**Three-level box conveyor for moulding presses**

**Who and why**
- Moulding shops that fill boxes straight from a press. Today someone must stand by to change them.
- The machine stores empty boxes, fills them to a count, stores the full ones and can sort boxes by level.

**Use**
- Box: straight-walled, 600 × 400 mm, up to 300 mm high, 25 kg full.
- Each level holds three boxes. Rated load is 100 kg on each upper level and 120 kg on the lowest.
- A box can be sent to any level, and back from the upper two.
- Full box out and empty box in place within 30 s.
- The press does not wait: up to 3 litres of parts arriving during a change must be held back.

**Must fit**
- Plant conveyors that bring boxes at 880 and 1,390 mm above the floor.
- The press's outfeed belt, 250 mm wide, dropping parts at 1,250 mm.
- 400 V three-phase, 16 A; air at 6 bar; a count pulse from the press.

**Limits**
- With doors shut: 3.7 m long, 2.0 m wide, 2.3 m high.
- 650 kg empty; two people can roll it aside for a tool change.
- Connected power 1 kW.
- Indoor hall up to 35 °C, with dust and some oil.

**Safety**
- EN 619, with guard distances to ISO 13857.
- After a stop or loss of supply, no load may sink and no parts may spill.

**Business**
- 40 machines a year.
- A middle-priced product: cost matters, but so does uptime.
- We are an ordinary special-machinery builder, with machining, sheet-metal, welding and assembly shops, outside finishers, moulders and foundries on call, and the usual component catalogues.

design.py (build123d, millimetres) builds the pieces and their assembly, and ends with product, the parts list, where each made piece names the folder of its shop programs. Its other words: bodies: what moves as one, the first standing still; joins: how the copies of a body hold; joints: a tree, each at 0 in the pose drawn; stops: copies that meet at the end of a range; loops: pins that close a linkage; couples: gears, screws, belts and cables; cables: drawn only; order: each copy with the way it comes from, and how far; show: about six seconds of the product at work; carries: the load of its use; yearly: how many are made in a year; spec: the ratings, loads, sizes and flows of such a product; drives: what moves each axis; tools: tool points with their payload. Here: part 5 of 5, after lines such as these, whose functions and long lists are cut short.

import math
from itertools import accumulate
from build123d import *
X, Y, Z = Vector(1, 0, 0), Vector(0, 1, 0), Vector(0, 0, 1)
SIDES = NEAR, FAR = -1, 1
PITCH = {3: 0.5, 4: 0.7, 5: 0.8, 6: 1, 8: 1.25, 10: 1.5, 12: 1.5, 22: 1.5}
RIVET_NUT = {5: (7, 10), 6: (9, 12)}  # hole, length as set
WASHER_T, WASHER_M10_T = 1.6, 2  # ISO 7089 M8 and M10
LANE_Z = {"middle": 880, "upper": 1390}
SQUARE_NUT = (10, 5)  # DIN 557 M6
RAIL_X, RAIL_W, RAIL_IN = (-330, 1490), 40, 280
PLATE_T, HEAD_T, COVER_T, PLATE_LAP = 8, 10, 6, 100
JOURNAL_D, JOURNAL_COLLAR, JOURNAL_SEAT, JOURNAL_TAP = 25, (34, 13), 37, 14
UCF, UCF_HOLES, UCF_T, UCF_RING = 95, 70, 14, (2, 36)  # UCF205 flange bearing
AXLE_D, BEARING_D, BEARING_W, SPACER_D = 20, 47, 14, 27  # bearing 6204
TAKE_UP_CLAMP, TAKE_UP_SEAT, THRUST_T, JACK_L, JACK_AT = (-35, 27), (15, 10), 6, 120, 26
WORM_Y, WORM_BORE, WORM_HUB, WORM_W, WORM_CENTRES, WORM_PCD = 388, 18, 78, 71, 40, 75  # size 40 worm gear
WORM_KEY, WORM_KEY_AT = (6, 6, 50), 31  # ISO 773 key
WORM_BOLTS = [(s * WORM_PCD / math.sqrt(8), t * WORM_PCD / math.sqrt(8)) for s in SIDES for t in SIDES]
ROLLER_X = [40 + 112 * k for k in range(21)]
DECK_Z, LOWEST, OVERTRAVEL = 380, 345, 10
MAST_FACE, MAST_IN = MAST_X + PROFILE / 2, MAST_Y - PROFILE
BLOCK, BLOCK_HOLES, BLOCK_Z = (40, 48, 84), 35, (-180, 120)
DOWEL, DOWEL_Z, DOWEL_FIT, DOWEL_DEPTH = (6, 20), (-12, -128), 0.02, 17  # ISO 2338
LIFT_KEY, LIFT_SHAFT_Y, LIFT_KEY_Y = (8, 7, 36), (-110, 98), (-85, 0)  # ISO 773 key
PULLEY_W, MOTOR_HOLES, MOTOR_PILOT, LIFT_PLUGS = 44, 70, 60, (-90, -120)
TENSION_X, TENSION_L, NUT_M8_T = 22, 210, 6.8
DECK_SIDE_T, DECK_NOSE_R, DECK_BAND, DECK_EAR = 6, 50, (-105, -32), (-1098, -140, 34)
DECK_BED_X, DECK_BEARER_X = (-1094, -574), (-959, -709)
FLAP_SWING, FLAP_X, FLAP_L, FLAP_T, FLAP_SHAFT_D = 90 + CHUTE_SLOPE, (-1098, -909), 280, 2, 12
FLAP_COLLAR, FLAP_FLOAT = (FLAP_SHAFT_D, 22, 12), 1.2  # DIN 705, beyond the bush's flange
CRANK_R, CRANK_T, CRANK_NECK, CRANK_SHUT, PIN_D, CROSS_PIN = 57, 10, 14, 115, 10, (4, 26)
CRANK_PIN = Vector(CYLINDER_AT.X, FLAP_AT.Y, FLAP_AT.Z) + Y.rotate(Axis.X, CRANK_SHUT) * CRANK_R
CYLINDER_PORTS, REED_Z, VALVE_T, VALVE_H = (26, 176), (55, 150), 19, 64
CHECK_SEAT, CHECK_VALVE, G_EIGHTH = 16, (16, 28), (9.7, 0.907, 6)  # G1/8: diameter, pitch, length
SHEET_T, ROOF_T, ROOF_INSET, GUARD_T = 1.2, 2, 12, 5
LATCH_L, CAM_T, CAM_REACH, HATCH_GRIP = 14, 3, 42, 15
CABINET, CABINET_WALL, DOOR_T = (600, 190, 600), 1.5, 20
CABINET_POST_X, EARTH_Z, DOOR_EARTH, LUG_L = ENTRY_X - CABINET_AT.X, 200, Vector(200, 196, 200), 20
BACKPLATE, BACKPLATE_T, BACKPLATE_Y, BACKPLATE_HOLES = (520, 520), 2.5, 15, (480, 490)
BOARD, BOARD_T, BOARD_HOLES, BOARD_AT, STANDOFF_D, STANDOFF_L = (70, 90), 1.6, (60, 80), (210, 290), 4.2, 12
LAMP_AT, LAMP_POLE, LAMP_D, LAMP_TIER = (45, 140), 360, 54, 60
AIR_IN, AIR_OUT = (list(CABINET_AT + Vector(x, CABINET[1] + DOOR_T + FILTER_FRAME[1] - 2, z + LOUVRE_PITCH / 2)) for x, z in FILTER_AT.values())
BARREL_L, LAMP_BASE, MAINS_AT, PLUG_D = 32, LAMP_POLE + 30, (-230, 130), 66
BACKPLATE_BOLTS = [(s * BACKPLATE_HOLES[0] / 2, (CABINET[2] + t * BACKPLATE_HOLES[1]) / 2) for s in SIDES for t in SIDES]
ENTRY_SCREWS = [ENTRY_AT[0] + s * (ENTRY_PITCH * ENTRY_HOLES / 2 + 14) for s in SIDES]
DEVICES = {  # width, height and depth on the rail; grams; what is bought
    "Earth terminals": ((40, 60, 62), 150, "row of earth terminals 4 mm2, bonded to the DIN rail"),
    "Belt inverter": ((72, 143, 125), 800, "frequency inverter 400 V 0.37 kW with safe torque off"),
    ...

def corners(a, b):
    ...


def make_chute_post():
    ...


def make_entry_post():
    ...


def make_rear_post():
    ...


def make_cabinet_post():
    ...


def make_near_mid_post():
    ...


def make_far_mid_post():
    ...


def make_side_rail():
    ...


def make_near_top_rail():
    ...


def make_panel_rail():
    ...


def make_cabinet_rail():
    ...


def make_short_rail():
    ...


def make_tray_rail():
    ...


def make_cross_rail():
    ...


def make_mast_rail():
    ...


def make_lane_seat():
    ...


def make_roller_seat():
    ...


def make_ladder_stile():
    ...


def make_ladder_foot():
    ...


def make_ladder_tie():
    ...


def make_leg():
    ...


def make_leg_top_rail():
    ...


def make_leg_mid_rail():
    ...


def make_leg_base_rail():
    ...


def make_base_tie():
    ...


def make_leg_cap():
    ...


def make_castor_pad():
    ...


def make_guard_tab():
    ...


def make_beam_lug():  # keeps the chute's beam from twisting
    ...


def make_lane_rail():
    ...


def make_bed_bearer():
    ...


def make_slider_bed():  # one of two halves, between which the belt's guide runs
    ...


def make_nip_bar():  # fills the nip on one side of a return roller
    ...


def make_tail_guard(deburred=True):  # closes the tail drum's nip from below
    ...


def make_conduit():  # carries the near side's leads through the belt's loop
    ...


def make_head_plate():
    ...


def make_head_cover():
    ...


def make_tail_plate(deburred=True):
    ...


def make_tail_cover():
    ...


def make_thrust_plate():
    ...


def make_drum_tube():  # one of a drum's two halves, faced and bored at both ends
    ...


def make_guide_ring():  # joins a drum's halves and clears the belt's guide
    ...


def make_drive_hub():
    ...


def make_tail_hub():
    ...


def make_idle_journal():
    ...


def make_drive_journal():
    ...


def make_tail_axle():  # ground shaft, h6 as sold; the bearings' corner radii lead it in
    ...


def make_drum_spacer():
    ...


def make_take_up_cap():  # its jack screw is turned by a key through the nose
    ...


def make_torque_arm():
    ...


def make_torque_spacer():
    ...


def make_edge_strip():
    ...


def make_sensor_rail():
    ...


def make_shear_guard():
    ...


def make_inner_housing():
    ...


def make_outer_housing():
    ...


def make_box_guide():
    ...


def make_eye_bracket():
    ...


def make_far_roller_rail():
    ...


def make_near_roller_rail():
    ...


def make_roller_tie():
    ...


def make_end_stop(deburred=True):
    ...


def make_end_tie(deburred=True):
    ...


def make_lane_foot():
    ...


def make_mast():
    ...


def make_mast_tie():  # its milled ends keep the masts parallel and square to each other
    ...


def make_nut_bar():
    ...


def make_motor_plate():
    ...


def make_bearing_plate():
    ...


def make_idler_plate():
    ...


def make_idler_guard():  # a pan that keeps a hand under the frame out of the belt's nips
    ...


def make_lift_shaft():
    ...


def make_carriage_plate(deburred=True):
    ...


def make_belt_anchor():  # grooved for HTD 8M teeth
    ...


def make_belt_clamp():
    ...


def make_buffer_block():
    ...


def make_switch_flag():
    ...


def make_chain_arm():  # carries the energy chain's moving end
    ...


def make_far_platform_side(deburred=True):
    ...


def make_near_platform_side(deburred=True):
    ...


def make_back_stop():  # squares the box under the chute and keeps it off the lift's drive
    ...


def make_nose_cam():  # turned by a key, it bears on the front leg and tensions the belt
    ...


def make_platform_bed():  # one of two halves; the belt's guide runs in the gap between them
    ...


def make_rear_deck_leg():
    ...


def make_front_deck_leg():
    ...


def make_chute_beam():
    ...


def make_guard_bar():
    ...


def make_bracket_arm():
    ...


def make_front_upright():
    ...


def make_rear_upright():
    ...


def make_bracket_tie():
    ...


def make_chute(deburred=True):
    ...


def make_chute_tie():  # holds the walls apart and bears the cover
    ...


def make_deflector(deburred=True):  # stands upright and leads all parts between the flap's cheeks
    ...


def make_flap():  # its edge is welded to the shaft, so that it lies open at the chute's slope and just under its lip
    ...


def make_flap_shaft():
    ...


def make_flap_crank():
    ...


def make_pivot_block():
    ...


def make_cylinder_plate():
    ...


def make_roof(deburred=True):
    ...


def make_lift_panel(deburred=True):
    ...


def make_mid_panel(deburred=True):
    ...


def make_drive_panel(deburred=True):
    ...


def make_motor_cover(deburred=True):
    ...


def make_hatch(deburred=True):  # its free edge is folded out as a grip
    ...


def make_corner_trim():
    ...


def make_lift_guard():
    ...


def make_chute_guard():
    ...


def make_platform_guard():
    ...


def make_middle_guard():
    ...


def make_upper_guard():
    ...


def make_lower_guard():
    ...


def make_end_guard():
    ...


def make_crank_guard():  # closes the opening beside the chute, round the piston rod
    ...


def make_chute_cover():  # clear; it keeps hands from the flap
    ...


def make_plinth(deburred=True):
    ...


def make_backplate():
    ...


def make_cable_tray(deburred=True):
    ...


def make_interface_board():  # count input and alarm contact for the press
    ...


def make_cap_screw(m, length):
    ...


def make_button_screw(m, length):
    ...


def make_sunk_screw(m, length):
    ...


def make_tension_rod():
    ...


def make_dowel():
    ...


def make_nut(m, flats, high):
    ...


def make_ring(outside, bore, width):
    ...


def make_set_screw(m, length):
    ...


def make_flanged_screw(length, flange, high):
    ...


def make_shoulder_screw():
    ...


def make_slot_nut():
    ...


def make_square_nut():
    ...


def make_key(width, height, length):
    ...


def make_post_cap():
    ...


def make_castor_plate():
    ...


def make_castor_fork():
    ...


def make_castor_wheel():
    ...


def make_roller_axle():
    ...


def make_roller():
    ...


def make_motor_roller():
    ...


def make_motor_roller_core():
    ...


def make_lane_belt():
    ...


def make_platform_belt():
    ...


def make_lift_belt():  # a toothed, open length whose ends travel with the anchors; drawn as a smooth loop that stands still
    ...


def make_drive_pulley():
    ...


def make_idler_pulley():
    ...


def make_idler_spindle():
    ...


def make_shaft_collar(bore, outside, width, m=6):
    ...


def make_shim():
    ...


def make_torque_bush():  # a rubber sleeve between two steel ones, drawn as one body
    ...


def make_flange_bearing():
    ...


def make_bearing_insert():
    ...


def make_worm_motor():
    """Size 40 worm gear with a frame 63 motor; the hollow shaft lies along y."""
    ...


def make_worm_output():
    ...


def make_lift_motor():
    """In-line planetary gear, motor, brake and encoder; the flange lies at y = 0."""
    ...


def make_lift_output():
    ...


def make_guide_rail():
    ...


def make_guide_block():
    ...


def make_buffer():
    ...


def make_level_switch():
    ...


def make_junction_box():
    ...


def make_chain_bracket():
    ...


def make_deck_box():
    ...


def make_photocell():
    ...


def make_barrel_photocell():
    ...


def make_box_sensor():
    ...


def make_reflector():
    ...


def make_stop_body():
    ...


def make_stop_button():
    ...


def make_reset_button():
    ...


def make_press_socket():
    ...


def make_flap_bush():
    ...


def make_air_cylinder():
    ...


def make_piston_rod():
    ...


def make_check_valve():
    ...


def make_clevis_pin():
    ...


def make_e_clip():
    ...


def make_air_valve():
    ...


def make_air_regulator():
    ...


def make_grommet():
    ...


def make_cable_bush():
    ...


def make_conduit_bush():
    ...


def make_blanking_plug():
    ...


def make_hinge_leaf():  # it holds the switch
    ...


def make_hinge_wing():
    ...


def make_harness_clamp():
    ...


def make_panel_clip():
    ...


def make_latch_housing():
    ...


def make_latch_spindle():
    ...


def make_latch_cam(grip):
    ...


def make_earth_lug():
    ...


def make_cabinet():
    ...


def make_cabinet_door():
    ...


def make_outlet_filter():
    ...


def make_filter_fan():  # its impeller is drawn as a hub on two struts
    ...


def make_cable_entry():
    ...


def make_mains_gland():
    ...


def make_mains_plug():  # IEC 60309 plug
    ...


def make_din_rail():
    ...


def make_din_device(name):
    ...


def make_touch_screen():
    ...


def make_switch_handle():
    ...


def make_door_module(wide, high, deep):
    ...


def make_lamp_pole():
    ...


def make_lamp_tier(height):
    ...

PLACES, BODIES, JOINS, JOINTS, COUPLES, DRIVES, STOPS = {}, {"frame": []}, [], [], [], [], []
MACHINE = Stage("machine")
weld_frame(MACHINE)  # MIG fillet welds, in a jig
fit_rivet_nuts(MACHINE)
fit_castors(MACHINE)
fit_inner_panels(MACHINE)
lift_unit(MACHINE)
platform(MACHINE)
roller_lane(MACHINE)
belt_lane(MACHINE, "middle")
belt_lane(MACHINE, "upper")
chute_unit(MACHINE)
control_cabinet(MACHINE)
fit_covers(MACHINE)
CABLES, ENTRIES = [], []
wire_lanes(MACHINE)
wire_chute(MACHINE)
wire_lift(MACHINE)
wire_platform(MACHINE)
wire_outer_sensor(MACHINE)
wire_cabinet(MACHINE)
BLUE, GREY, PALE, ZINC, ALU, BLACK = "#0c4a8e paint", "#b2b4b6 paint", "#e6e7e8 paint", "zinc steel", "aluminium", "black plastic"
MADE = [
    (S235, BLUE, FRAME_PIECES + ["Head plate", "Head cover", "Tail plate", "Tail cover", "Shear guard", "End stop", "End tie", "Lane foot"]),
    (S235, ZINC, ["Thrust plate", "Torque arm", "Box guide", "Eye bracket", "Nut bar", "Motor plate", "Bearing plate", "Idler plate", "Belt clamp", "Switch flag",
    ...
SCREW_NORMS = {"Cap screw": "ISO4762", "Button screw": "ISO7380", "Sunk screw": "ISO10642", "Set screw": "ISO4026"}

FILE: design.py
def thread(m, start, way, length, male=False, pitch=None):
    return {"male": male, "d": m, "pitch": pitch or PITCH[m], "from": list(start), "to": list(Vector(start) + way * length)}


def bought(name, material, finish, grams=None, *threads):
    return {"bought": name, "material": material, "finish": finish, **({"grams": grams} if grams else {}), **({"threads": list(threads)} if threads else {})}


CASTOR = "swivel castor 80 mm with total brake, 300 kg"
ROLLER, UCF205 = "gravity conveyor roller 40 x 550 with ball bearings and spring-loaded axle", "flange bearing unit UCF205"
BELT_MOTOR = "worm gear motor 400 V 180 W, 1400 rpm, size 40 gearbox 60:1, hollow shaft 18"
LIFT_MOTOR = "servo gear motor 400 V 370 W, 1400 rpm, planetary gearbox 25:1, 5 Nm brake, absolute encoder"
DECK_MOTOR, GUIDE = "drum motor 50 x 550, grooved for a K6 guide, 24 V 35 W, with planetary gearbox and Hall sensors", "linear guide size 25: profile rail 1480 with two ball blocks"
IDLER, CYLINDER = "idler pulley HTD 32-8M-30 with ball bearings and spindle", "air cylinder 25 x 100, double acting, cushioned, with extended rod, ISO 8140 clevis and two reed switches"
STOP, LAMP = "emergency stop button 22 mm, two channels, 24 V 3 A", "signal tower lamp 24 V 4 W, red and green, on a pole"
ENCLOSURE, PLC, SWITCH = "steel enclosure 600 x 600 x 210 with hinged door, gasket and earth boss", "PLC with 4.3 inch touch screen, 24 V 9 W", "main switch 400 V 25 A, 3-pole, lockable"
LATCH, HINGE = "quarter-turn latch 22 mm for a square key", "safety hinge with a two-channel switch, 24 V"
BARREL, SOCKET = thread(22, (0, 0, 0), -Z, 12, True), thread(22, (0, 0, 0), Z, 15)
BOUGHT = {
    "Washer M5": {"bought": "ISO7089 M5"}, "Nut M8": {"bought": "ISO4032 M8"},
    "Washer M10": {"bought": "ISO7089 M10"}, "Thin nut M12": {"bought": "ISO4035 M12x1.5"}, "Washer M8": {"bought": "ISO7089 M8"},
    "Dowel": {"bought": f"ISO2338 {DOWEL[0]}x{DOWEL[1]}"}, "Tension rod": {"bought": f"ROD M8x{TENSION_L}"},
    "Jack screw": bought(f"socket set screw M10 x {JACK_L}, DIN 913, with a nylon locking patch", "steel", ZINC, None, thread(10, (0, 0, 0), -Z, JACK_L, True)),
    "Bearing outer ring": {"bought": "BEARING 6204"}, "Bearing inner ring": {"bought": "BEARING 6204"},
    "Standoff": {"bought": "STANDOFF M3x12"}, "E-clip": {"bought": "DIN6799 8"}, "Mains gland": {"bought": "GLAND M16"},
    "Gland nut": bought("gland lock nut M16 x 1.5", "PA6", BLACK, None, thread(16, (0, 0, 0), Z, 5, pitch=1.5)),
    "Ring nut": bought("panel nut M22 x 1.5", "PA6", BLACK, None, thread(22, (0, 0, 0), Z, 5)),
    "Slot nut": bought("T-slot nut M6 with spring ball, for a 10 mm slot", "steel", ZINC, None, thread(6, (0, 0, -1), -Z, 9)),
    "Square nut M6": bought("square nut M6, DIN 557", "steel", ZINC, None, thread(6, (0, 0, 0), Z, SQUARE_NUT[1])),
    **{f"Washer screw M6x{n}": bought(f"button screw M6 x {n} with captive 26 mm washer", "steel", ZINC, None, thread(6, (0, 0, 0), -Z, n, True)) for n in (12, 16)},
    **{f"Flange screw M6x{n}": bought(f"flanged button screw M6 x {n}, ISO 7380-2", "steel", ZINC, None, thread(6, (0, 0, 0), -Z, n, True)) for n in (12, 16, 20, 25)},
    "Shoulder screw": bought("shoulder screw 8 x 20 with M6, ISO 7379", "steel", "blackened steel", None, thread(6, (0, 0, 0), -Z, 11, True)),
    "Drum key": bought("parallel key DIN 6885 A 6 x 6 x 50", "steel", "steel"), "Lift key": bought("parallel key DIN 6885 A 8 x 7 x 36", "steel", "steel"),
    "Spring pin": bought("spring pin ISO 8752 4 x 26", "steel", "steel"), "Clevis pin": bought("clevis pin 10 x 24 with groove", "steel", ZINC),
    "Shaft collar": bought("shaft collar DIN 705 A 25", "steel", ZINC, None, thread(8, (12.5, 0, 8), X, 7.5)),
    "Flap collar": bought("shaft collar DIN 705 A 12", "steel", ZINC, None, thread(6, (FLAP_SHAFT_D / 2, 0, FLAP_COLLAR[2] / 2), X, 5)),
    "Mast shim": bought("slotted peel shim 40 x 40 x 2, in layers of 0.05", "aluminium", ALU),
    "Torque bush": bought("rubber-metal bush 8 x 20 x 14", "steel", "blackened steel", 15),
    "Post cap": bought("ribbed tube plug 50 x 50", "LDPE", "#0c4a8e plastic"),
    "Castor plate": bought(CASTOR, "steel", ZINC, 300), "Castor fork": bought(CASTOR, "steel", ZINC, 300), "Castor wheel": bought(CASTOR, "PA6", "#b8b8ba plastic", 150),
    "Roller": bought(ROLLER, "steel", ZINC, 750), "Roller axle": bought(ROLLER, "steel", ZINC, 450),
    "Flange bearing": bought(UCF205, "cast iron", "#2b2d30 paint", 700),
    "Bearing insert": bought(UCF205, "steel", "steel", 100, thread(6, (12.5, 0, UCF_RING[1] - 4.5), X, 4.5)),
    "Lane belt": bought("two-ply PVC conveyor belt 520 x 4320, with a K6 guide and a spiral splice that opens", "rubber", "#17603f plastic", 7100),
    "Platform belt": bought("two-ply PVC conveyor belt 520 x 1420, with a K6 guide and a spiral splice that opens", "rubber", "#0f4470 plastic", 2330),
    "Lift belt": bought("toothed belt HTD 8M-30, open length 3184, polyurethane with steel cords", "rubber", "#8a8060 plastic", 450),
    "Belt motor": bought(BELT_MOTOR, "aluminium", GREY, 6000, *[thread(6, (u, -WORM_W / 2, v), Y, 12) for u, v in WORM_BOLTS]),
    "Belt motor output": bought(BELT_MOTOR, "steel", "steel", 270),
    "Lift motor": bought(LIFT_MOTOR, "aluminium", "#2b2d30 paint", 6500, *[thread(8, (u, 0, v), -Y, 16) for u, v in corners(MOTOR_HOLES, MOTOR_HOLES)]),
    "Lift motor output": bought(LIFT_MOTOR, "steel", "steel", 400),
    "Motor roller": bought(DECK_MOTOR, "steel", ZINC, 1100),
    "Motor roller core": bought(DECK_MOTOR, "steel", ZINC, 1700, *[thread(12, (0, 0, s * RAIL_IN), Z * s, 14, True) for s in SIDES]),
    "Guide rail": bought(GUIDE, "steel", "steel", 4750),
    "Guide block": bought(GUIDE, "steel", "steel", 510, *[thread(6, (BLOCK[0], u, v), -X, 8) for u, v in corners(BLOCK_HOLES, BLOCK_HOLES)]),
    "Drive pulley": bought("toothed pulley HTD 32-8M-30, bore 25 with keyway", "steel", "blackened steel"),
    "Idler pulley": bought(IDLER, "steel", "blackened steel"),
    "Idler spindle": bought(IDLER, "steel", "steel", None, *[thread(8, (0, 0, s * (MAST_IN - PLATE_T)), Z * -s, 20) for s in SIDES]),
    "Buffer": bought("rubber buffer 20 x 15 with M6 steel stud", "rubber", "black rubber", None, thread(6, (0, 0, 0), -Z, 12, True)),
    "Level switch": bought("inductive proximity sensor 24 V, flat, 6 mm range", "PBT-GF30", BLACK),
    "Junction box": bought("junction box 110 x 90 x 60 with terminals", "PC", BLACK, 350),
    "Deck box": bought("distribution box with seven keyed M12 sockets, 24 V 8 A", "PBT-GF30", BLACK),
    "Chain bracket": bought("end bracket with tie comb, for an energy chain 26 x 26", "PA6", BLACK),
    "Photocell": bought("photoelectric sensor 24 V with M8 plug, holes 25.4", "ABS", BLACK),
    "Barrel photocell": bought("photoelectric sensor M18 24 V with M12 plug, in its holder", "aluminium", ALU),
    "Box sensor": bought("through-beam sensor head M12 24 V, side lead with M12 plug", "brass", "chrome", None, thread(12, (0, 0, 0), -Z, DECK_SIDE_T, True, 1)),
    "Reflector": bought("self-adhesive amber reflector 44 x 22", "acrylic", "#e0a020 plastic"),
    "Stop body": bought(STOP, "PA6", "#e8c020 plastic", None, thread(22, (0, 0, 0), -Z, BARREL_L, True)), "Stop button": bought(STOP, "PA6", "#c8321a plastic"),
    "Reset button": bought("reset push button 22 mm, 24 V", "PA6", "#2050c0 plastic", None, thread(22, (0, 0, 0), -Z, BARREL_L, True)),
    "Press socket": bought("keyed panel socket 22 mm, 4 poles, 24 V 5 A", "PA6", BLACK, None, thread(22, (0, 0, 0), -Z, BARREL_L, True)),
    "Flap bush": bought("flanged polymer bush 12 x 14 x 20", "acetal (POM)", BLACK),
    "Air cylinder": bought(CYLINDER, "aluminium", ALU, 260, thread(G_EIGHTH[0], (0, -CHECK_SEAT, CYLINDER_PORTS[1]), Y, G_EIGHTH[2] + 2, pitch=G_EIGHTH[1])),
    "Piston rod": bought(CYLINDER, "steel", "chrome", 220),
    "Check valve": bought("pilot-operated check valve G1/8 with manual release", "brass", "chrome", 35, thread(G_EIGHTH[0], (0, 0, 0), -Z, G_EIGHTH[2], True, G_EIGHTH[1])),
    "Air valve": bought("5/2 solenoid valve G1/8, 24 V 2 W, on a base with exhaust throttles and two sensor sockets", "aluminium", ALU, 220),
    "Air regulator": bought("filter regulator G1/4 with 24 V dump valve", "aluminium", GREY, 450),
    "Grommet": bought("oblong rubber grommet 96 x 24", "rubber", "black rubber"), "Panel clip": bought("panel retaining clip", "PA6", BLACK),
    "Cable bush": bought("rubber grommet for a 12 mm hole", "rubber", "black rubber"),

    "Conduit bush": bought("push-in end bush for a 20 mm conduit", "PA6", BLACK), "Blanking plug": bought("barbed rubber plug for a 12 mm hole", "rubber", "black rubber"),
    "Hinge leaf": bought(HINGE, "PA6", BLACK), "Hinge wing": bought(HINGE, "PA6", BLACK),
    "Harness clamp": bought("self-adhesive cable clamp", "PA6", BLACK),
    "Latch housing": bought(LATCH, "zinc", "black paint", None, BARREL),
    "Latch spindle": bought(LATCH, "zinc", "black paint", None, thread(6, (0, 0, 0.2 - LATCH_L - CAM_T), Z, 12.8)),
    "Hatch cam": bought("cranked latch cam, grip 2.4", "steel", "black paint"), "Door cam": bought("cranked latch cam, grip 21.5", "steel", ZINC),
    "Earth lug": bought("earth ring terminal M6, serrated to bite through paint", "brass", ZINC),
    **{f"Rivet nut M{m}": bought(f"blind rivet nut M{m}, knurled, thin head", "steel", ZINC, None, thread(m, (0, 0, length), -Z, m + 1))
       for m, (_, length) in RIVET_NUT.items()},
    "Cabinet": bought(ENCLOSURE, "steel", "#c2c3c4 paint", 10500, *[thread(6, (u, BACKPLATE_Y, v), -Y, 12) for u, v in BACKPLATE_BOLTS]),
    "Cabinet door": bought(ENCLOSURE, "steel", "#c2c3c4 paint", 4800, thread(6, DOOR_EARTH, Y, 11)),
    "Filter fan": bought("filter fan 24 V 4 W, 38 m3/h through its outlet filter, IP54, for a 92 x 92 cut-out", "ABS V0", "#c2c3c4 plastic", 230),
    "Outlet filter": bought("outlet filter, IP54, for a 92 x 92 cut-out", "ABS V0", "#c2c3c4 plastic", 100),
    "Cable entry": bought("cable entry frame with 17 strain relief grommets", "PA6", BLACK, None, *[thread(5, (x, 0, 0), -Z, 12) for x in ENTRY_SCREWS]),
    "Mains plug": bought("mains plug IEC 60309, 400 V 16 A, 3P+N+PE", "PA6", "#c8321a plastic", 170),
    "DIN rail": bought("DIN rail 35 x 7.5 x 400", "steel", ZINC),
    "Touch screen": bought(PLC, "PC", BLACK, 200, BARREL), "Controller": bought(PLC, "PC", "#55585c plastic", 400, SOCKET),
    "Switch handle": bought(SWITCH, "PA6", "#c8321a plastic", None, BARREL), "Main switch": bought(SWITCH, "PA6 V0", "#55585c plastic", 180, SOCKET),
    "Lamp pole": bought(LAMP, "aluminium", "black paint", None, BARREL), "Lamp cap": bought(LAMP, "PC", BLACK),
    "Green lamp": bought(LAMP, "PC", "#12805c plastic", 70), "Red lamp": bought(LAMP, "PC", "#a01c18 plastic", 70),
    **{name: bought(what, "PC V0", "#d0d2d0 plastic", grams) for name, (_, grams, what) in DEVICES.items()},
    **{name: {"bought": f"{SCREW_NORMS[kind]} {name.split()[-1]}"} for name in PLACES if (kind := name.rpartition(" ")[0]) in SCREW_NORMS}}


def copies(name, piece):
    return [place * piece for place in PLACES[name]]


if __name__ == "__main__":
    assembly = Compound(children=[
        *copies("Chute post", make_chute_post()),  # Chute post
        *copies("Mast rail", make_mast_rail()),  # Mast rail
        *copies("Rear post", make_rear_post()),  # Rear post
        *copies("Side rail", make_side_rail()),  # Side rail
        *copies("Entry post", make_entry_post()),  # Entry post
        *copies("Near mid post", make_near_mid_post()),  # Near mid post
        *copies("Short rail", make_short_rail()),  # Short rail
        *copies("Near top rail", make_near_top_rail()),  # Near top rail
        *copies("Panel rail", make_panel_rail()),  # Panel rail
        *copies("Cabinet post", make_cabinet_post()),  # Cabinet post
        *copies("Far mid post", make_far_mid_post()),  # Far mid post
        *copies("Tray rail", make_tray_rail()),  # Tray rail
        *copies("Ladder foot", make_ladder_foot()),  # Ladder foot
        *copies("Ladder stile", make_ladder_stile()),  # Ladder stile
        *copies("Ladder tie", make_ladder_tie()),  # Ladder tie
        *copies("Cross rail", make_cross_rail()),  # Cross rail
        *copies("Roller seat", make_roller_seat()),  # Roller seat
        *copies("Lane seat", make_lane_seat()),  # Lane seat
        *copies("Base tie", make_base_tie()),  # Base tie
        *copies("Cabinet rail", make_cabinet_rail()),  # Cabinet rail
        *copies("Leg base rail", make_leg_base_rail()),  # Leg base rail
        *copies("Leg mid rail", make_leg_mid_rail()),  # Leg mid rail
        *copies("Leg", make_leg()),  # Leg
        *copies("Leg top rail", make_leg_top_rail()),  # Leg top rail
        *copies("Leg cap", make_leg_cap()),  # Leg cap
        *copies("Castor pad", make_castor_pad()),  # Castor pad
        *copies("Beam lug", make_beam_lug()),  # Beam lug
        *copies("Guard tab", make_guard_tab()),  # Guard tab
        *copies("Rivet nut M5", make_ring(RIVET_NUT[5][0], 5, RIVET_NUT[5][1])),  # Rivet nut M5
        *copies("Rivet nut M6", make_ring(RIVET_NUT[6][0], 6, RIVET_NUT[6][1])),  # Rivet nut M6
        *copies("Post cap", make_post_cap()),  # Post cap
        *copies("Castor plate", make_castor_plate()),  # Castor plate
        *copies("Castor fork", make_castor_fork()),  # Castor fork
        *copies("Castor wheel", make_castor_wheel()),  # Castor wheel
        *copies("Lift panel", make_lift_panel()),  # Lift panel
        *copies("Hatch", make_hatch()),  # Hatch
        *copies("Hinge leaf", make_hinge_leaf()),  # Hinge leaf
        *copies("Hinge wing", make_hinge_wing()),  # Hinge wing
        *copies("Latch housing", make_latch_housing()),  # Latch housing
        *copies("Latch spindle", make_latch_spindle()),  # Latch spindle
        *copies("Ring nut", make_nut(22, 27, 5)),  # Ring nut
        *copies("Hatch cam", make_latch_cam(2 * SHEET_T)),  # Hatch cam
        *copies("Grommet", make_grommet()),  # Grommet
        *copies("Chain bracket", make_chain_bracket()),  # Chain bracket
        *copies("Mid panel", make_mid_panel()),  # Mid panel
        *copies("Panel clip", make_panel_clip()),  # Panel clip
        *copies("Corner trim", make_corner_trim()),  # Corner trim
        *copies("Mast", make_mast()),  # Mast
        *copies("Slot nut", make_slot_nut()),  # Slot nut
        *copies("Nut bar", make_nut_bar()),  # Nut bar
        *copies("Guide rail", make_guide_rail()),  # Guide rail
        *copies("Guide block", make_guide_block()),  # Guide block
        *copies("Buffer block", make_buffer_block()),  # Buffer block
        *copies("Buffer", make_buffer()),  # Buffer
        *copies("Idler plate", make_idler_plate()),  # Idler plate
        *copies("Motor plate", make_motor_plate()),  # Motor plate
        *copies("Lift motor", make_lift_motor()),  # Lift motor
        *copies("Lift motor output", make_lift_output()),  # Lift motor output
        *copies("Mast tie", make_mast_tie()),  # Mast tie
        *copies("Lift shaft", make_lift_shaft()),  # Lift shaft
        *copies("Lift key", make_key(*LIFT_KEY)),  # Lift key
        *copies("Drive pulley", make_drive_pulley()),  # Drive pulley
        *copies("Shaft collar", make_shaft_collar(JOURNAL_D, 40, 16, 8)),  # Shaft collar
        *copies("Set screw M8x10", make_set_screw(8, 10)),  # Set screw M8x10
        *copies("Set screw M6x5", make_set_screw(6, 5)),  # Set screw M6x5
        *copies("Lift belt", make_lift_belt()),  # Lift belt
        *copies("Idler spindle", make_idler_spindle()),  # Idler spindle
        *copies("Idler pulley", make_idler_pulley()),  # Idler pulley
        *copies("Bearing plate", make_bearing_plate()),  # Bearing plate
        *copies("Level switch", make_level_switch()),  # Level switch
        *copies("Junction box", make_junction_box()),  # Junction box
        *copies("Flange bearing", make_flange_bearing()),  # Flange bearing
        *copies("Washer M10", make_ring(20, 10.5, WASHER_M10_T)),  # Washer M10
        *copies("Bearing insert", make_bearing_insert()),  # Bearing insert
        *copies("Idler guard", make_idler_guard()),  # Idler guard
        *copies("Carriage plate", make_carriage_plate()),  # Carriage plate
        *copies("Belt anchor", make_belt_anchor()),  # Belt anchor
        *copies("Washer M8", make_ring(16, 8.4, WASHER_T)),  # Washer M8
        *copies("Tension rod", make_tension_rod()),  # Tension rod
        *copies("Nut M8", make_nut(8, 13, NUT_M8_T)),  # Nut M8
        *copies("Switch flag", make_switch_flag()),  # Switch flag
        *copies("Chain arm", make_chain_arm()),  # Chain arm
        *copies("Belt clamp", make_belt_clamp()),  # Belt clamp
        *copies("Mast shim", make_shim()),  # Mast shim
        *copies("Flange screw M6x16", make_flanged_screw(16, 13.6, 3.3)),  # Flange screw M6x16
        *copies("Flange screw M6x12", make_flanged_screw(12, 13.6, 3.3)),  # Flange screw M6x12
        *copies("Far platform side", make_far_platform_side()),  # Far platform side
        *copies("Bed bearer", make_bed_bearer()),  # Bed bearer
        *copies("Platform bed", make_platform_bed()),  # Platform bed
        *copies("Motor roller core", make_motor_roller_core()),  # Motor roller core
        *copies("Motor roller", make_motor_roller()),  # Motor roller
        *copies("Guide ring", make_guide_ring()),  # Guide ring
        *copies("Drum tube", make_drum_tube()),  # Drum tube
        *copies("Tail hub", make_tail_hub()),  # Tail hub
        *copies("Bearing outer ring", make_ring(BEARING_D, 28.7, BEARING_W)),  # Bearing outer ring
        *copies("Bearing inner ring", make_ring(28.6, AXLE_D, BEARING_W)),  # Bearing inner ring
        *copies("Tail axle", make_tail_axle()),  # Tail axle
        *copies("Drum spacer", make_drum_spacer()),  # Drum spacer
        *copies("Platform belt", make_platform_belt()),  # Platform belt
        *copies("Near platform side", make_near_platform_side()),  # Near platform side
        *copies("Reflector", make_reflector()),  # Reflector
        *copies("Back stop", make_back_stop()),  # Back stop
        *copies("Deck box", make_deck_box()),  # Deck box
        *copies("Thin nut M12", make_nut(12, 18, 6)),  # Thin nut M12
        *copies("Rear deck leg", make_rear_deck_leg()),  # Rear deck leg
        *copies("Front deck leg", make_front_deck_leg()),  # Front deck leg
        *copies("Nose cam", make_nose_cam()),  # Nose cam
        *copies("Box sensor", make_box_sensor()),  # Box sensor
        *copies("Dowel", make_dowel()),  # Dowel
        *copies("Far roller rail", make_far_roller_rail()),  # Far roller rail
        *copies("Square nut M6", make_square_nut()),  # Square nut M6
        *copies("Roller tie", make_roller_tie()),  # Roller tie
        *copies("Roller axle", make_roller_axle()),  # Roller axle
        *copies("Roller", make_roller()),  # Roller
        *copies("Near roller rail", make_near_roller_rail()),  # Near roller rail
        *copies("End stop", make_end_stop()),  # End stop
        *copies("End tie", make_end_tie()),  # End tie
        *copies("Lane foot", make_lane_foot()),  # Lane foot
        *copies("Barrel photocell", make_barrel_photocell()),  # Barrel photocell
        *copies("Flange screw M6x25", make_flanged_screw(25, 13.6, 3.3)),  # Flange screw M6x25
        *copies("Lane rail", make_lane_rail()),  # Lane rail
        *copies("Thrust plate", make_thrust_plate()),  # Thrust plate
        *copies("Head plate", make_head_plate()),  # Head plate
        *copies("Tail plate", make_tail_plate()),  # Tail plate
        *copies("Slider bed", make_slider_bed()),  # Slider bed
        *copies("Conduit", make_conduit()),  # Conduit
        *copies("Conduit bush", make_conduit_bush()),  # Conduit bush
        *copies("Drive hub", make_drive_hub()),  # Drive hub
        *copies("Idle journal", make_idle_journal()),  # Idle journal
        *copies("Drive journal", make_drive_journal()),  # Drive journal
        *copies("Lane belt", make_lane_belt()),  # Lane belt
        *copies("Nip bar", make_nip_bar()),  # Nip bar
        *copies("Tail guard", make_tail_guard()),  # Tail guard
        *copies("Cable bush", make_cable_bush()),  # Cable bush
        *copies("Take-up cap", make_take_up_cap()),  # Take-up cap
        *copies("Jack screw", make_set_screw(10, JACK_L)),  # Jack screw
        *copies("Head cover", make_head_cover()),  # Head cover
        *copies("Tail cover", make_tail_cover()),  # Tail cover
        *copies("Edge strip", make_edge_strip()),  # Edge strip
        *copies("Eye bracket", make_eye_bracket()),  # Eye bracket
        *copies("Photocell", make_photocell()),  # Photocell
        *copies("Box guide", make_box_guide()),  # Box guide
        *copies("Sensor rail", make_sensor_rail()),  # Sensor rail
        *copies("Drum key", make_key(*WORM_KEY)),  # Drum key
        *copies("Belt motor", make_worm_motor()),  # Belt motor
        *copies("Belt motor output", make_worm_output()),  # Belt motor output
        *copies("Torque arm", make_torque_arm()),  # Torque arm
        *copies("Torque bush", make_torque_bush()),  # Torque bush
        *copies("Torque spacer", make_torque_spacer()),  # Torque spacer
        *copies("Washer screw M6x12", make_flanged_screw(12, 26, 4.9)),  # Washer screw M6x12
        *copies("Inner housing", make_inner_housing()),  # Inner housing
        *copies("Blanking plug", make_blanking_plug()),  # Blanking plug
        *copies("Stop body", make_stop_body()),  # Stop body
        *copies("Stop button", make_stop_button()),  # Stop button
        *copies("Outer housing", make_outer_housing()),  # Outer housing
        *copies("Chute beam", make_chute_beam()),  # Chute beam
        *copies("Air valve", make_air_valve()),  # Air valve
        *copies("Flap shaft", make_flap_shaft()),  # Flap shaft
        *copies("Flap", make_flap()),  # Flap
        *copies("Pivot block", make_pivot_block()),  # Pivot block
        *copies("Flap bush", make_flap_bush()),  # Flap bush
        *copies("Flap collar", make_shaft_collar(*FLAP_COLLAR)),  # Flap collar
        *copies("Flap crank", make_flap_crank()),  # Flap crank
        *copies("Spring pin", make_ring(CROSS_PIN[0], 2.4, CROSS_PIN[1])),  # Spring pin
        *copies("Bracket arm", make_bracket_arm()),  # Bracket arm
        *copies("Rear upright", make_rear_upright()),  # Rear upright
        *copies("Front upright", make_front_upright()),  # Front upright
        *copies("Bracket tie", make_bracket_tie()),  # Bracket tie
        *copies("Chute", make_chute()),  # Chute
        *copies("Deflector", make_deflector()),  # Deflector
        *copies("Chute tie", make_chute_tie()),  # Chute tie
        *copies("Cylinder plate", make_cylinder_plate()),  # Cylinder plate
        *copies("Air cylinder", make_air_cylinder()),  # Air cylinder
        *copies("Piston rod", make_piston_rod()),  # Piston rod
        *copies("Check valve", make_check_valve()),  # Check valve
        *copies("Shoulder screw", make_shoulder_screw()),  # Shoulder screw
        *copies("Clevis pin", make_clevis_pin()),  # Clevis pin
        *copies("E-clip", make_e_clip()),  # E-clip
        *copies("Guard bar", make_guard_bar()),  # Guard bar
        *copies("Flange screw M6x20", make_flanged_screw(20, 13.6, 3.3)),  # Flange screw M6x20
        *copies("Harness clamp", make_harness_clamp()),  # Harness clamp
        *copies("Plinth", make_plinth()),  # Plinth
        *copies("Cabinet", make_cabinet()),  # Cabinet
        *copies("Earth lug", make_earth_lug()),  # Earth lug
        *copies("Cable entry", make_cable_entry()),  # Cable entry
        *copies("Mains gland", make_mains_gland()),  # Mains gland
        *copies("Gland nut", make_nut(16, 22, 5)),  # Gland nut
        *copies("Press socket", make_press_socket()),  # Press socket
        *copies("Lamp pole", make_lamp_pole()),  # Lamp pole
        *copies("Green lamp", make_lamp_tier(LAMP_TIER)),  # Green lamp
        *copies("Red lamp", make_lamp_tier(LAMP_TIER)),  # Red lamp
        *copies("Lamp cap", make_lamp_tier(8)),  # Lamp cap
        *copies("Backplate", make_backplate()),  # Backplate
        *copies("Standoff", make_ring(STANDOFF_D, 3, STANDOFF_L)),  # Standoff
        *copies("Interface board", make_interface_board()),  # Interface board
        *copies("DIN rail", make_din_rail()),  # DIN rail
        *copies("Earth terminals", make_din_device("Earth terminals")),  # Earth terminals
        *copies("Belt inverter", make_din_device("Belt inverter")),  # Belt inverter
        *copies("Lift servo drive", make_din_device("Lift servo drive")),  # Lift servo drive
        *copies("Safety relay", make_din_device("Safety relay")),  # Safety relay
        *copies("Roller driver", make_din_device("Roller driver")),  # Roller driver
        *copies("IO module", make_din_device("IO module")),  # IO module
        *copies("Circuit breaker", make_din_device("Circuit breaker")),  # Circuit breaker
        *copies("Contactor", make_din_device("Contactor")),  # Contactor
        *copies("Power supply", make_din_device("Power supply")),  # Power supply
        *copies("Braking resistor", make_din_device("Braking resistor")),  # Braking resistor
        *copies("Cabinet door", make_cabinet_door()),  # Cabinet door
        *copies("Touch screen", make_touch_screen()),  # Touch screen
        *copies("Controller", make_door_module(120, 96, 46)),  # Controller
        *copies("Switch handle", make_switch_handle()),  # Switch handle
        *copies("Main switch", make_door_module(52, 64, 56)),  # Main switch
        *copies("Reset button", make_reset_button()),  # Reset button
        *copies("Filter fan", make_filter_fan()),  # Filter fan
        *copies("Outlet filter", make_outlet_filter()),  # Outlet filter
        *copies("Door cam", make_latch_cam(DOOR_T + CABINET_WALL)),  # Door cam
        *copies("Mains plug", make_mains_plug()),  # Mains plug
        *copies("Shear guard", make_shear_guard()),  # Shear guard
        *copies("Drive panel", make_drive_panel()),  # Drive panel
        *copies("Motor cover", make_motor_cover()),  # Motor cover
        *copies("Washer M5", make_ring(10, 5.3, 1)),  # Washer M5
        *copies("Cable tray", make_cable_tray()),  # Cable tray
        *copies("Air regulator", make_air_regulator()),  # Air regulator
        *copies("Roof", make_roof()),  # Roof
        *copies("Upper guard", make_upper_guard()),  # Upper guard
        *copies("Lower guard", make_lower_guard()),  # Lower guard
        *copies("Middle guard", make_middle_guard()),  # Middle guard
        *copies("Chute guard", make_chute_guard()),  # Chute guard
        *copies("Lift guard", make_lift_guard()),  # Lift guard
        *copies("Platform guard", make_platform_guard()),  # Platform guard
        *copies("Crank guard", make_crank_guard()),  # Crank guard
        *copies("Chute cover", make_chute_cover()),  # Chute cover
        *copies("End guard", make_end_guard()),  # End guard
        *copies("Washer screw M6x16", make_flanged_screw(16, 26, 4.9)),  # Washer screw M6x16
        *copies("Button screw M5x12", make_button_screw(5, 12)),  # Button screw M5x12
        *copies("Button screw M5x16", make_button_screw(5, 16)),  # Button screw M5x16
        *copies("Button screw M5x20", make_button_screw(5, 20)),  # Button screw M5x20
        *copies("Button screw M5x40", make_button_screw(5, 40)),  # Button screw M5x40
        *copies("Button screw M6x10", make_button_screw(6, 10)),  # Button screw M6x10
        *copies("Button screw M6x12", make_button_screw(6, 12)),  # Button screw M6x12
        *copies("Button screw M6x16", make_button_screw(6, 16)),  # Button screw M6x16
        *copies("Button screw M6x20", make_button_screw(6, 20)),  # Button screw M6x20
        *copies("Button screw M6x55", make_button_screw(6, 55)),  # Button screw M6x55
        *copies("Button screw M8x20", make_button_screw(8, 20)),  # Button screw M8x20
        *copies("Cap screw M10x25", make_cap_screw(10, 25)),  # Cap screw M10x25
        *copies("Cap screw M3x20", make_cap_screw(3, 20)),  # Cap screw M3x20
        *copies("Cap screw M3x8", make_cap_screw(3, 8)),  # Cap screw M3x8
        *copies("Cap screw M5x60", make_cap_screw(5, 60)),  # Cap screw M5x60
        *copies("Cap screw M6x100", make_cap_screw(6, 100)),  # Cap screw M6x100
        *copies("Cap screw M6x18", make_cap_screw(6, 18)),  # Cap screw M6x18
        *copies("Cap screw M6x20", make_cap_screw(6, 20)),  # Cap screw M6x20
        *copies("Cap screw M6x25", make_cap_screw(6, 25)),  # Cap screw M6x25
        *copies("Cap screw M6x30", make_cap_screw(6, 30)),  # Cap screw M6x30
        *copies("Cap screw M6x35", make_cap_screw(6, 35)),  # Cap screw M6x35
        *copies("Cap screw M6x40", make_cap_screw(6, 40)),  # Cap screw M6x40
        *copies("Cap screw M6x75", make_cap_screw(6, 75)),  # Cap screw M6x75
        *copies("Cap screw M6x80", make_cap_screw(6, 80)),  # Cap screw M6x80
        *copies("Cap screw M8x12", make_cap_screw(8, 12)),  # Cap screw M8x12
        *copies("Cap screw M8x20", make_cap_screw(8, 20)),  # Cap screw M8x20
        *copies("Cap screw M8x25", make_cap_screw(8, 25)),  # Cap screw M8x25
        *copies("Cap screw M8x30", make_cap_screw(8, 30)),  # Cap screw M8x30
        *copies("Cap screw M8x35", make_cap_screw(8, 35)),  # Cap screw M8x35
        *copies("Sunk screw M6x16", make_sunk_screw(6, 16)),  # Sunk screw M6x16
    ])

product = {
    "name": "Three-level box conveyor with lift tower",
    "yearly": 40,
    "pieces": {**{name: {"folder": name.lower().replace(" ", "_").replace("-", "_"), "material": material, "finish": finish}
                  for material, finish, names in MADE for name in names}, **BOUGHT},
    "bodies": BODIES,
    "joins": JOINS,
    "joints": JOINTS,
    "stops": STOPS,
    "couples": COUPLES,
    "loops": [{"between": ["piston", "flap"], "at": list(CRANK_PIN), "axis": [1, 0, 0]}],
    "drives": DRIVES,  # the lift runs only with the flap shut and the nose beam clear; the flap opens only with a box at the back stop
    "tools": [{"on": "Platform bed-1", "at": [sum(DECK_BED_X) / 2, 0, DECK_Z], "payload_kg": 25}],
    "carries": [{"on": ["Platform bed-1", "Platform bed-2"], "newtons": 250},
                {"on": ["Slider bed-1", "Slider bed-2"], "newtons": 1000}, {"on": ["Slider bed-3", "Slider bed-4"], "newtons": 1000},
                {"on": [f"Roller-{k}" for k in range(1, len(ROLLER_X) + 1)], "newtons": 1200}],
    # Supplies: 400 V three-phase, 16 A plug -> main switch 25 A -> breakers C6 A; 24 V 10 A from the power supply; air at 6 bar.
    # 400 V, through both safety contactors: belt inverters -> upper and middle belt motor (0.6 A each, 4 x 1.5 mm2);
    #   lift servo drive -> lift motor and its 24 V brake (1.2 A, 3 A peak, 4 x 1.5 + 2 x 0.75 mm2); the encoder has its own cable.
    # 24 V: controller, filter fan, IO module, interface board, lamp; through the safety relay: roller driver -> junction box -> energy chain -> deck box ->
    #   motor roller (2 A, 4 A peak), flap valve and dump valve.
    # Earth: the mains cable's core -> earth terminals -> a lug on the frame and cabinet, and one on the door; motors by their own cables.
    # The press's cycle pulse and the alarm contact go from the socket under the cabinet to the interface board (250 mA fuse).
    # Five two-channel stop buttons and the hatch's hinge switch in series -> safety relay: it drops the contactors, the lift's brake and
    #   the air until reset is pressed. The check valve keeps the air on the cylinder's rod side, so that a shut flap stays shut.
    "cables": CABLES,
    "order": MACHINE.steps,  # screws of the drives, bearings, carriage, platform and castors get medium-strength thread locker
    "show": [{"move": {"lift": LANE_Z["upper"] - DECK_Z}, "seconds": 1.2},
             {"move": {"upper belt": -720, "platform belt": -1296}, "seconds": 1},
             {"move": {"lift": LOWEST - DECK_Z}, "seconds": 1.2},
             {"move": {"flap": FLAP_SWING}, "seconds": 0.6},
             {"move": {"flap": 0}, "seconds": 0.6},
             {"move": {"platform belt": 0, **{f"roller {k}": 1620 for k in range(1, len(ROLLER_X) + 1)}}, "seconds": 1},
             {"move": {"lift": LANE_Z["middle"] - DECK_Z}, "seconds": 0.7},
             {"move": {"middle belt": -720, "platform belt": -1296}, "seconds": 1},
             {"move": {"lift": 0}, "seconds": 0.7}],
    "spec": {"grams": 510000, "volts": 400, "watts": 1000,
             "flows": [{"of": "air", "bar": 0, "in": AIR_IN, "out": AIR_OUT}]},  # the cabinet's cooling air
}
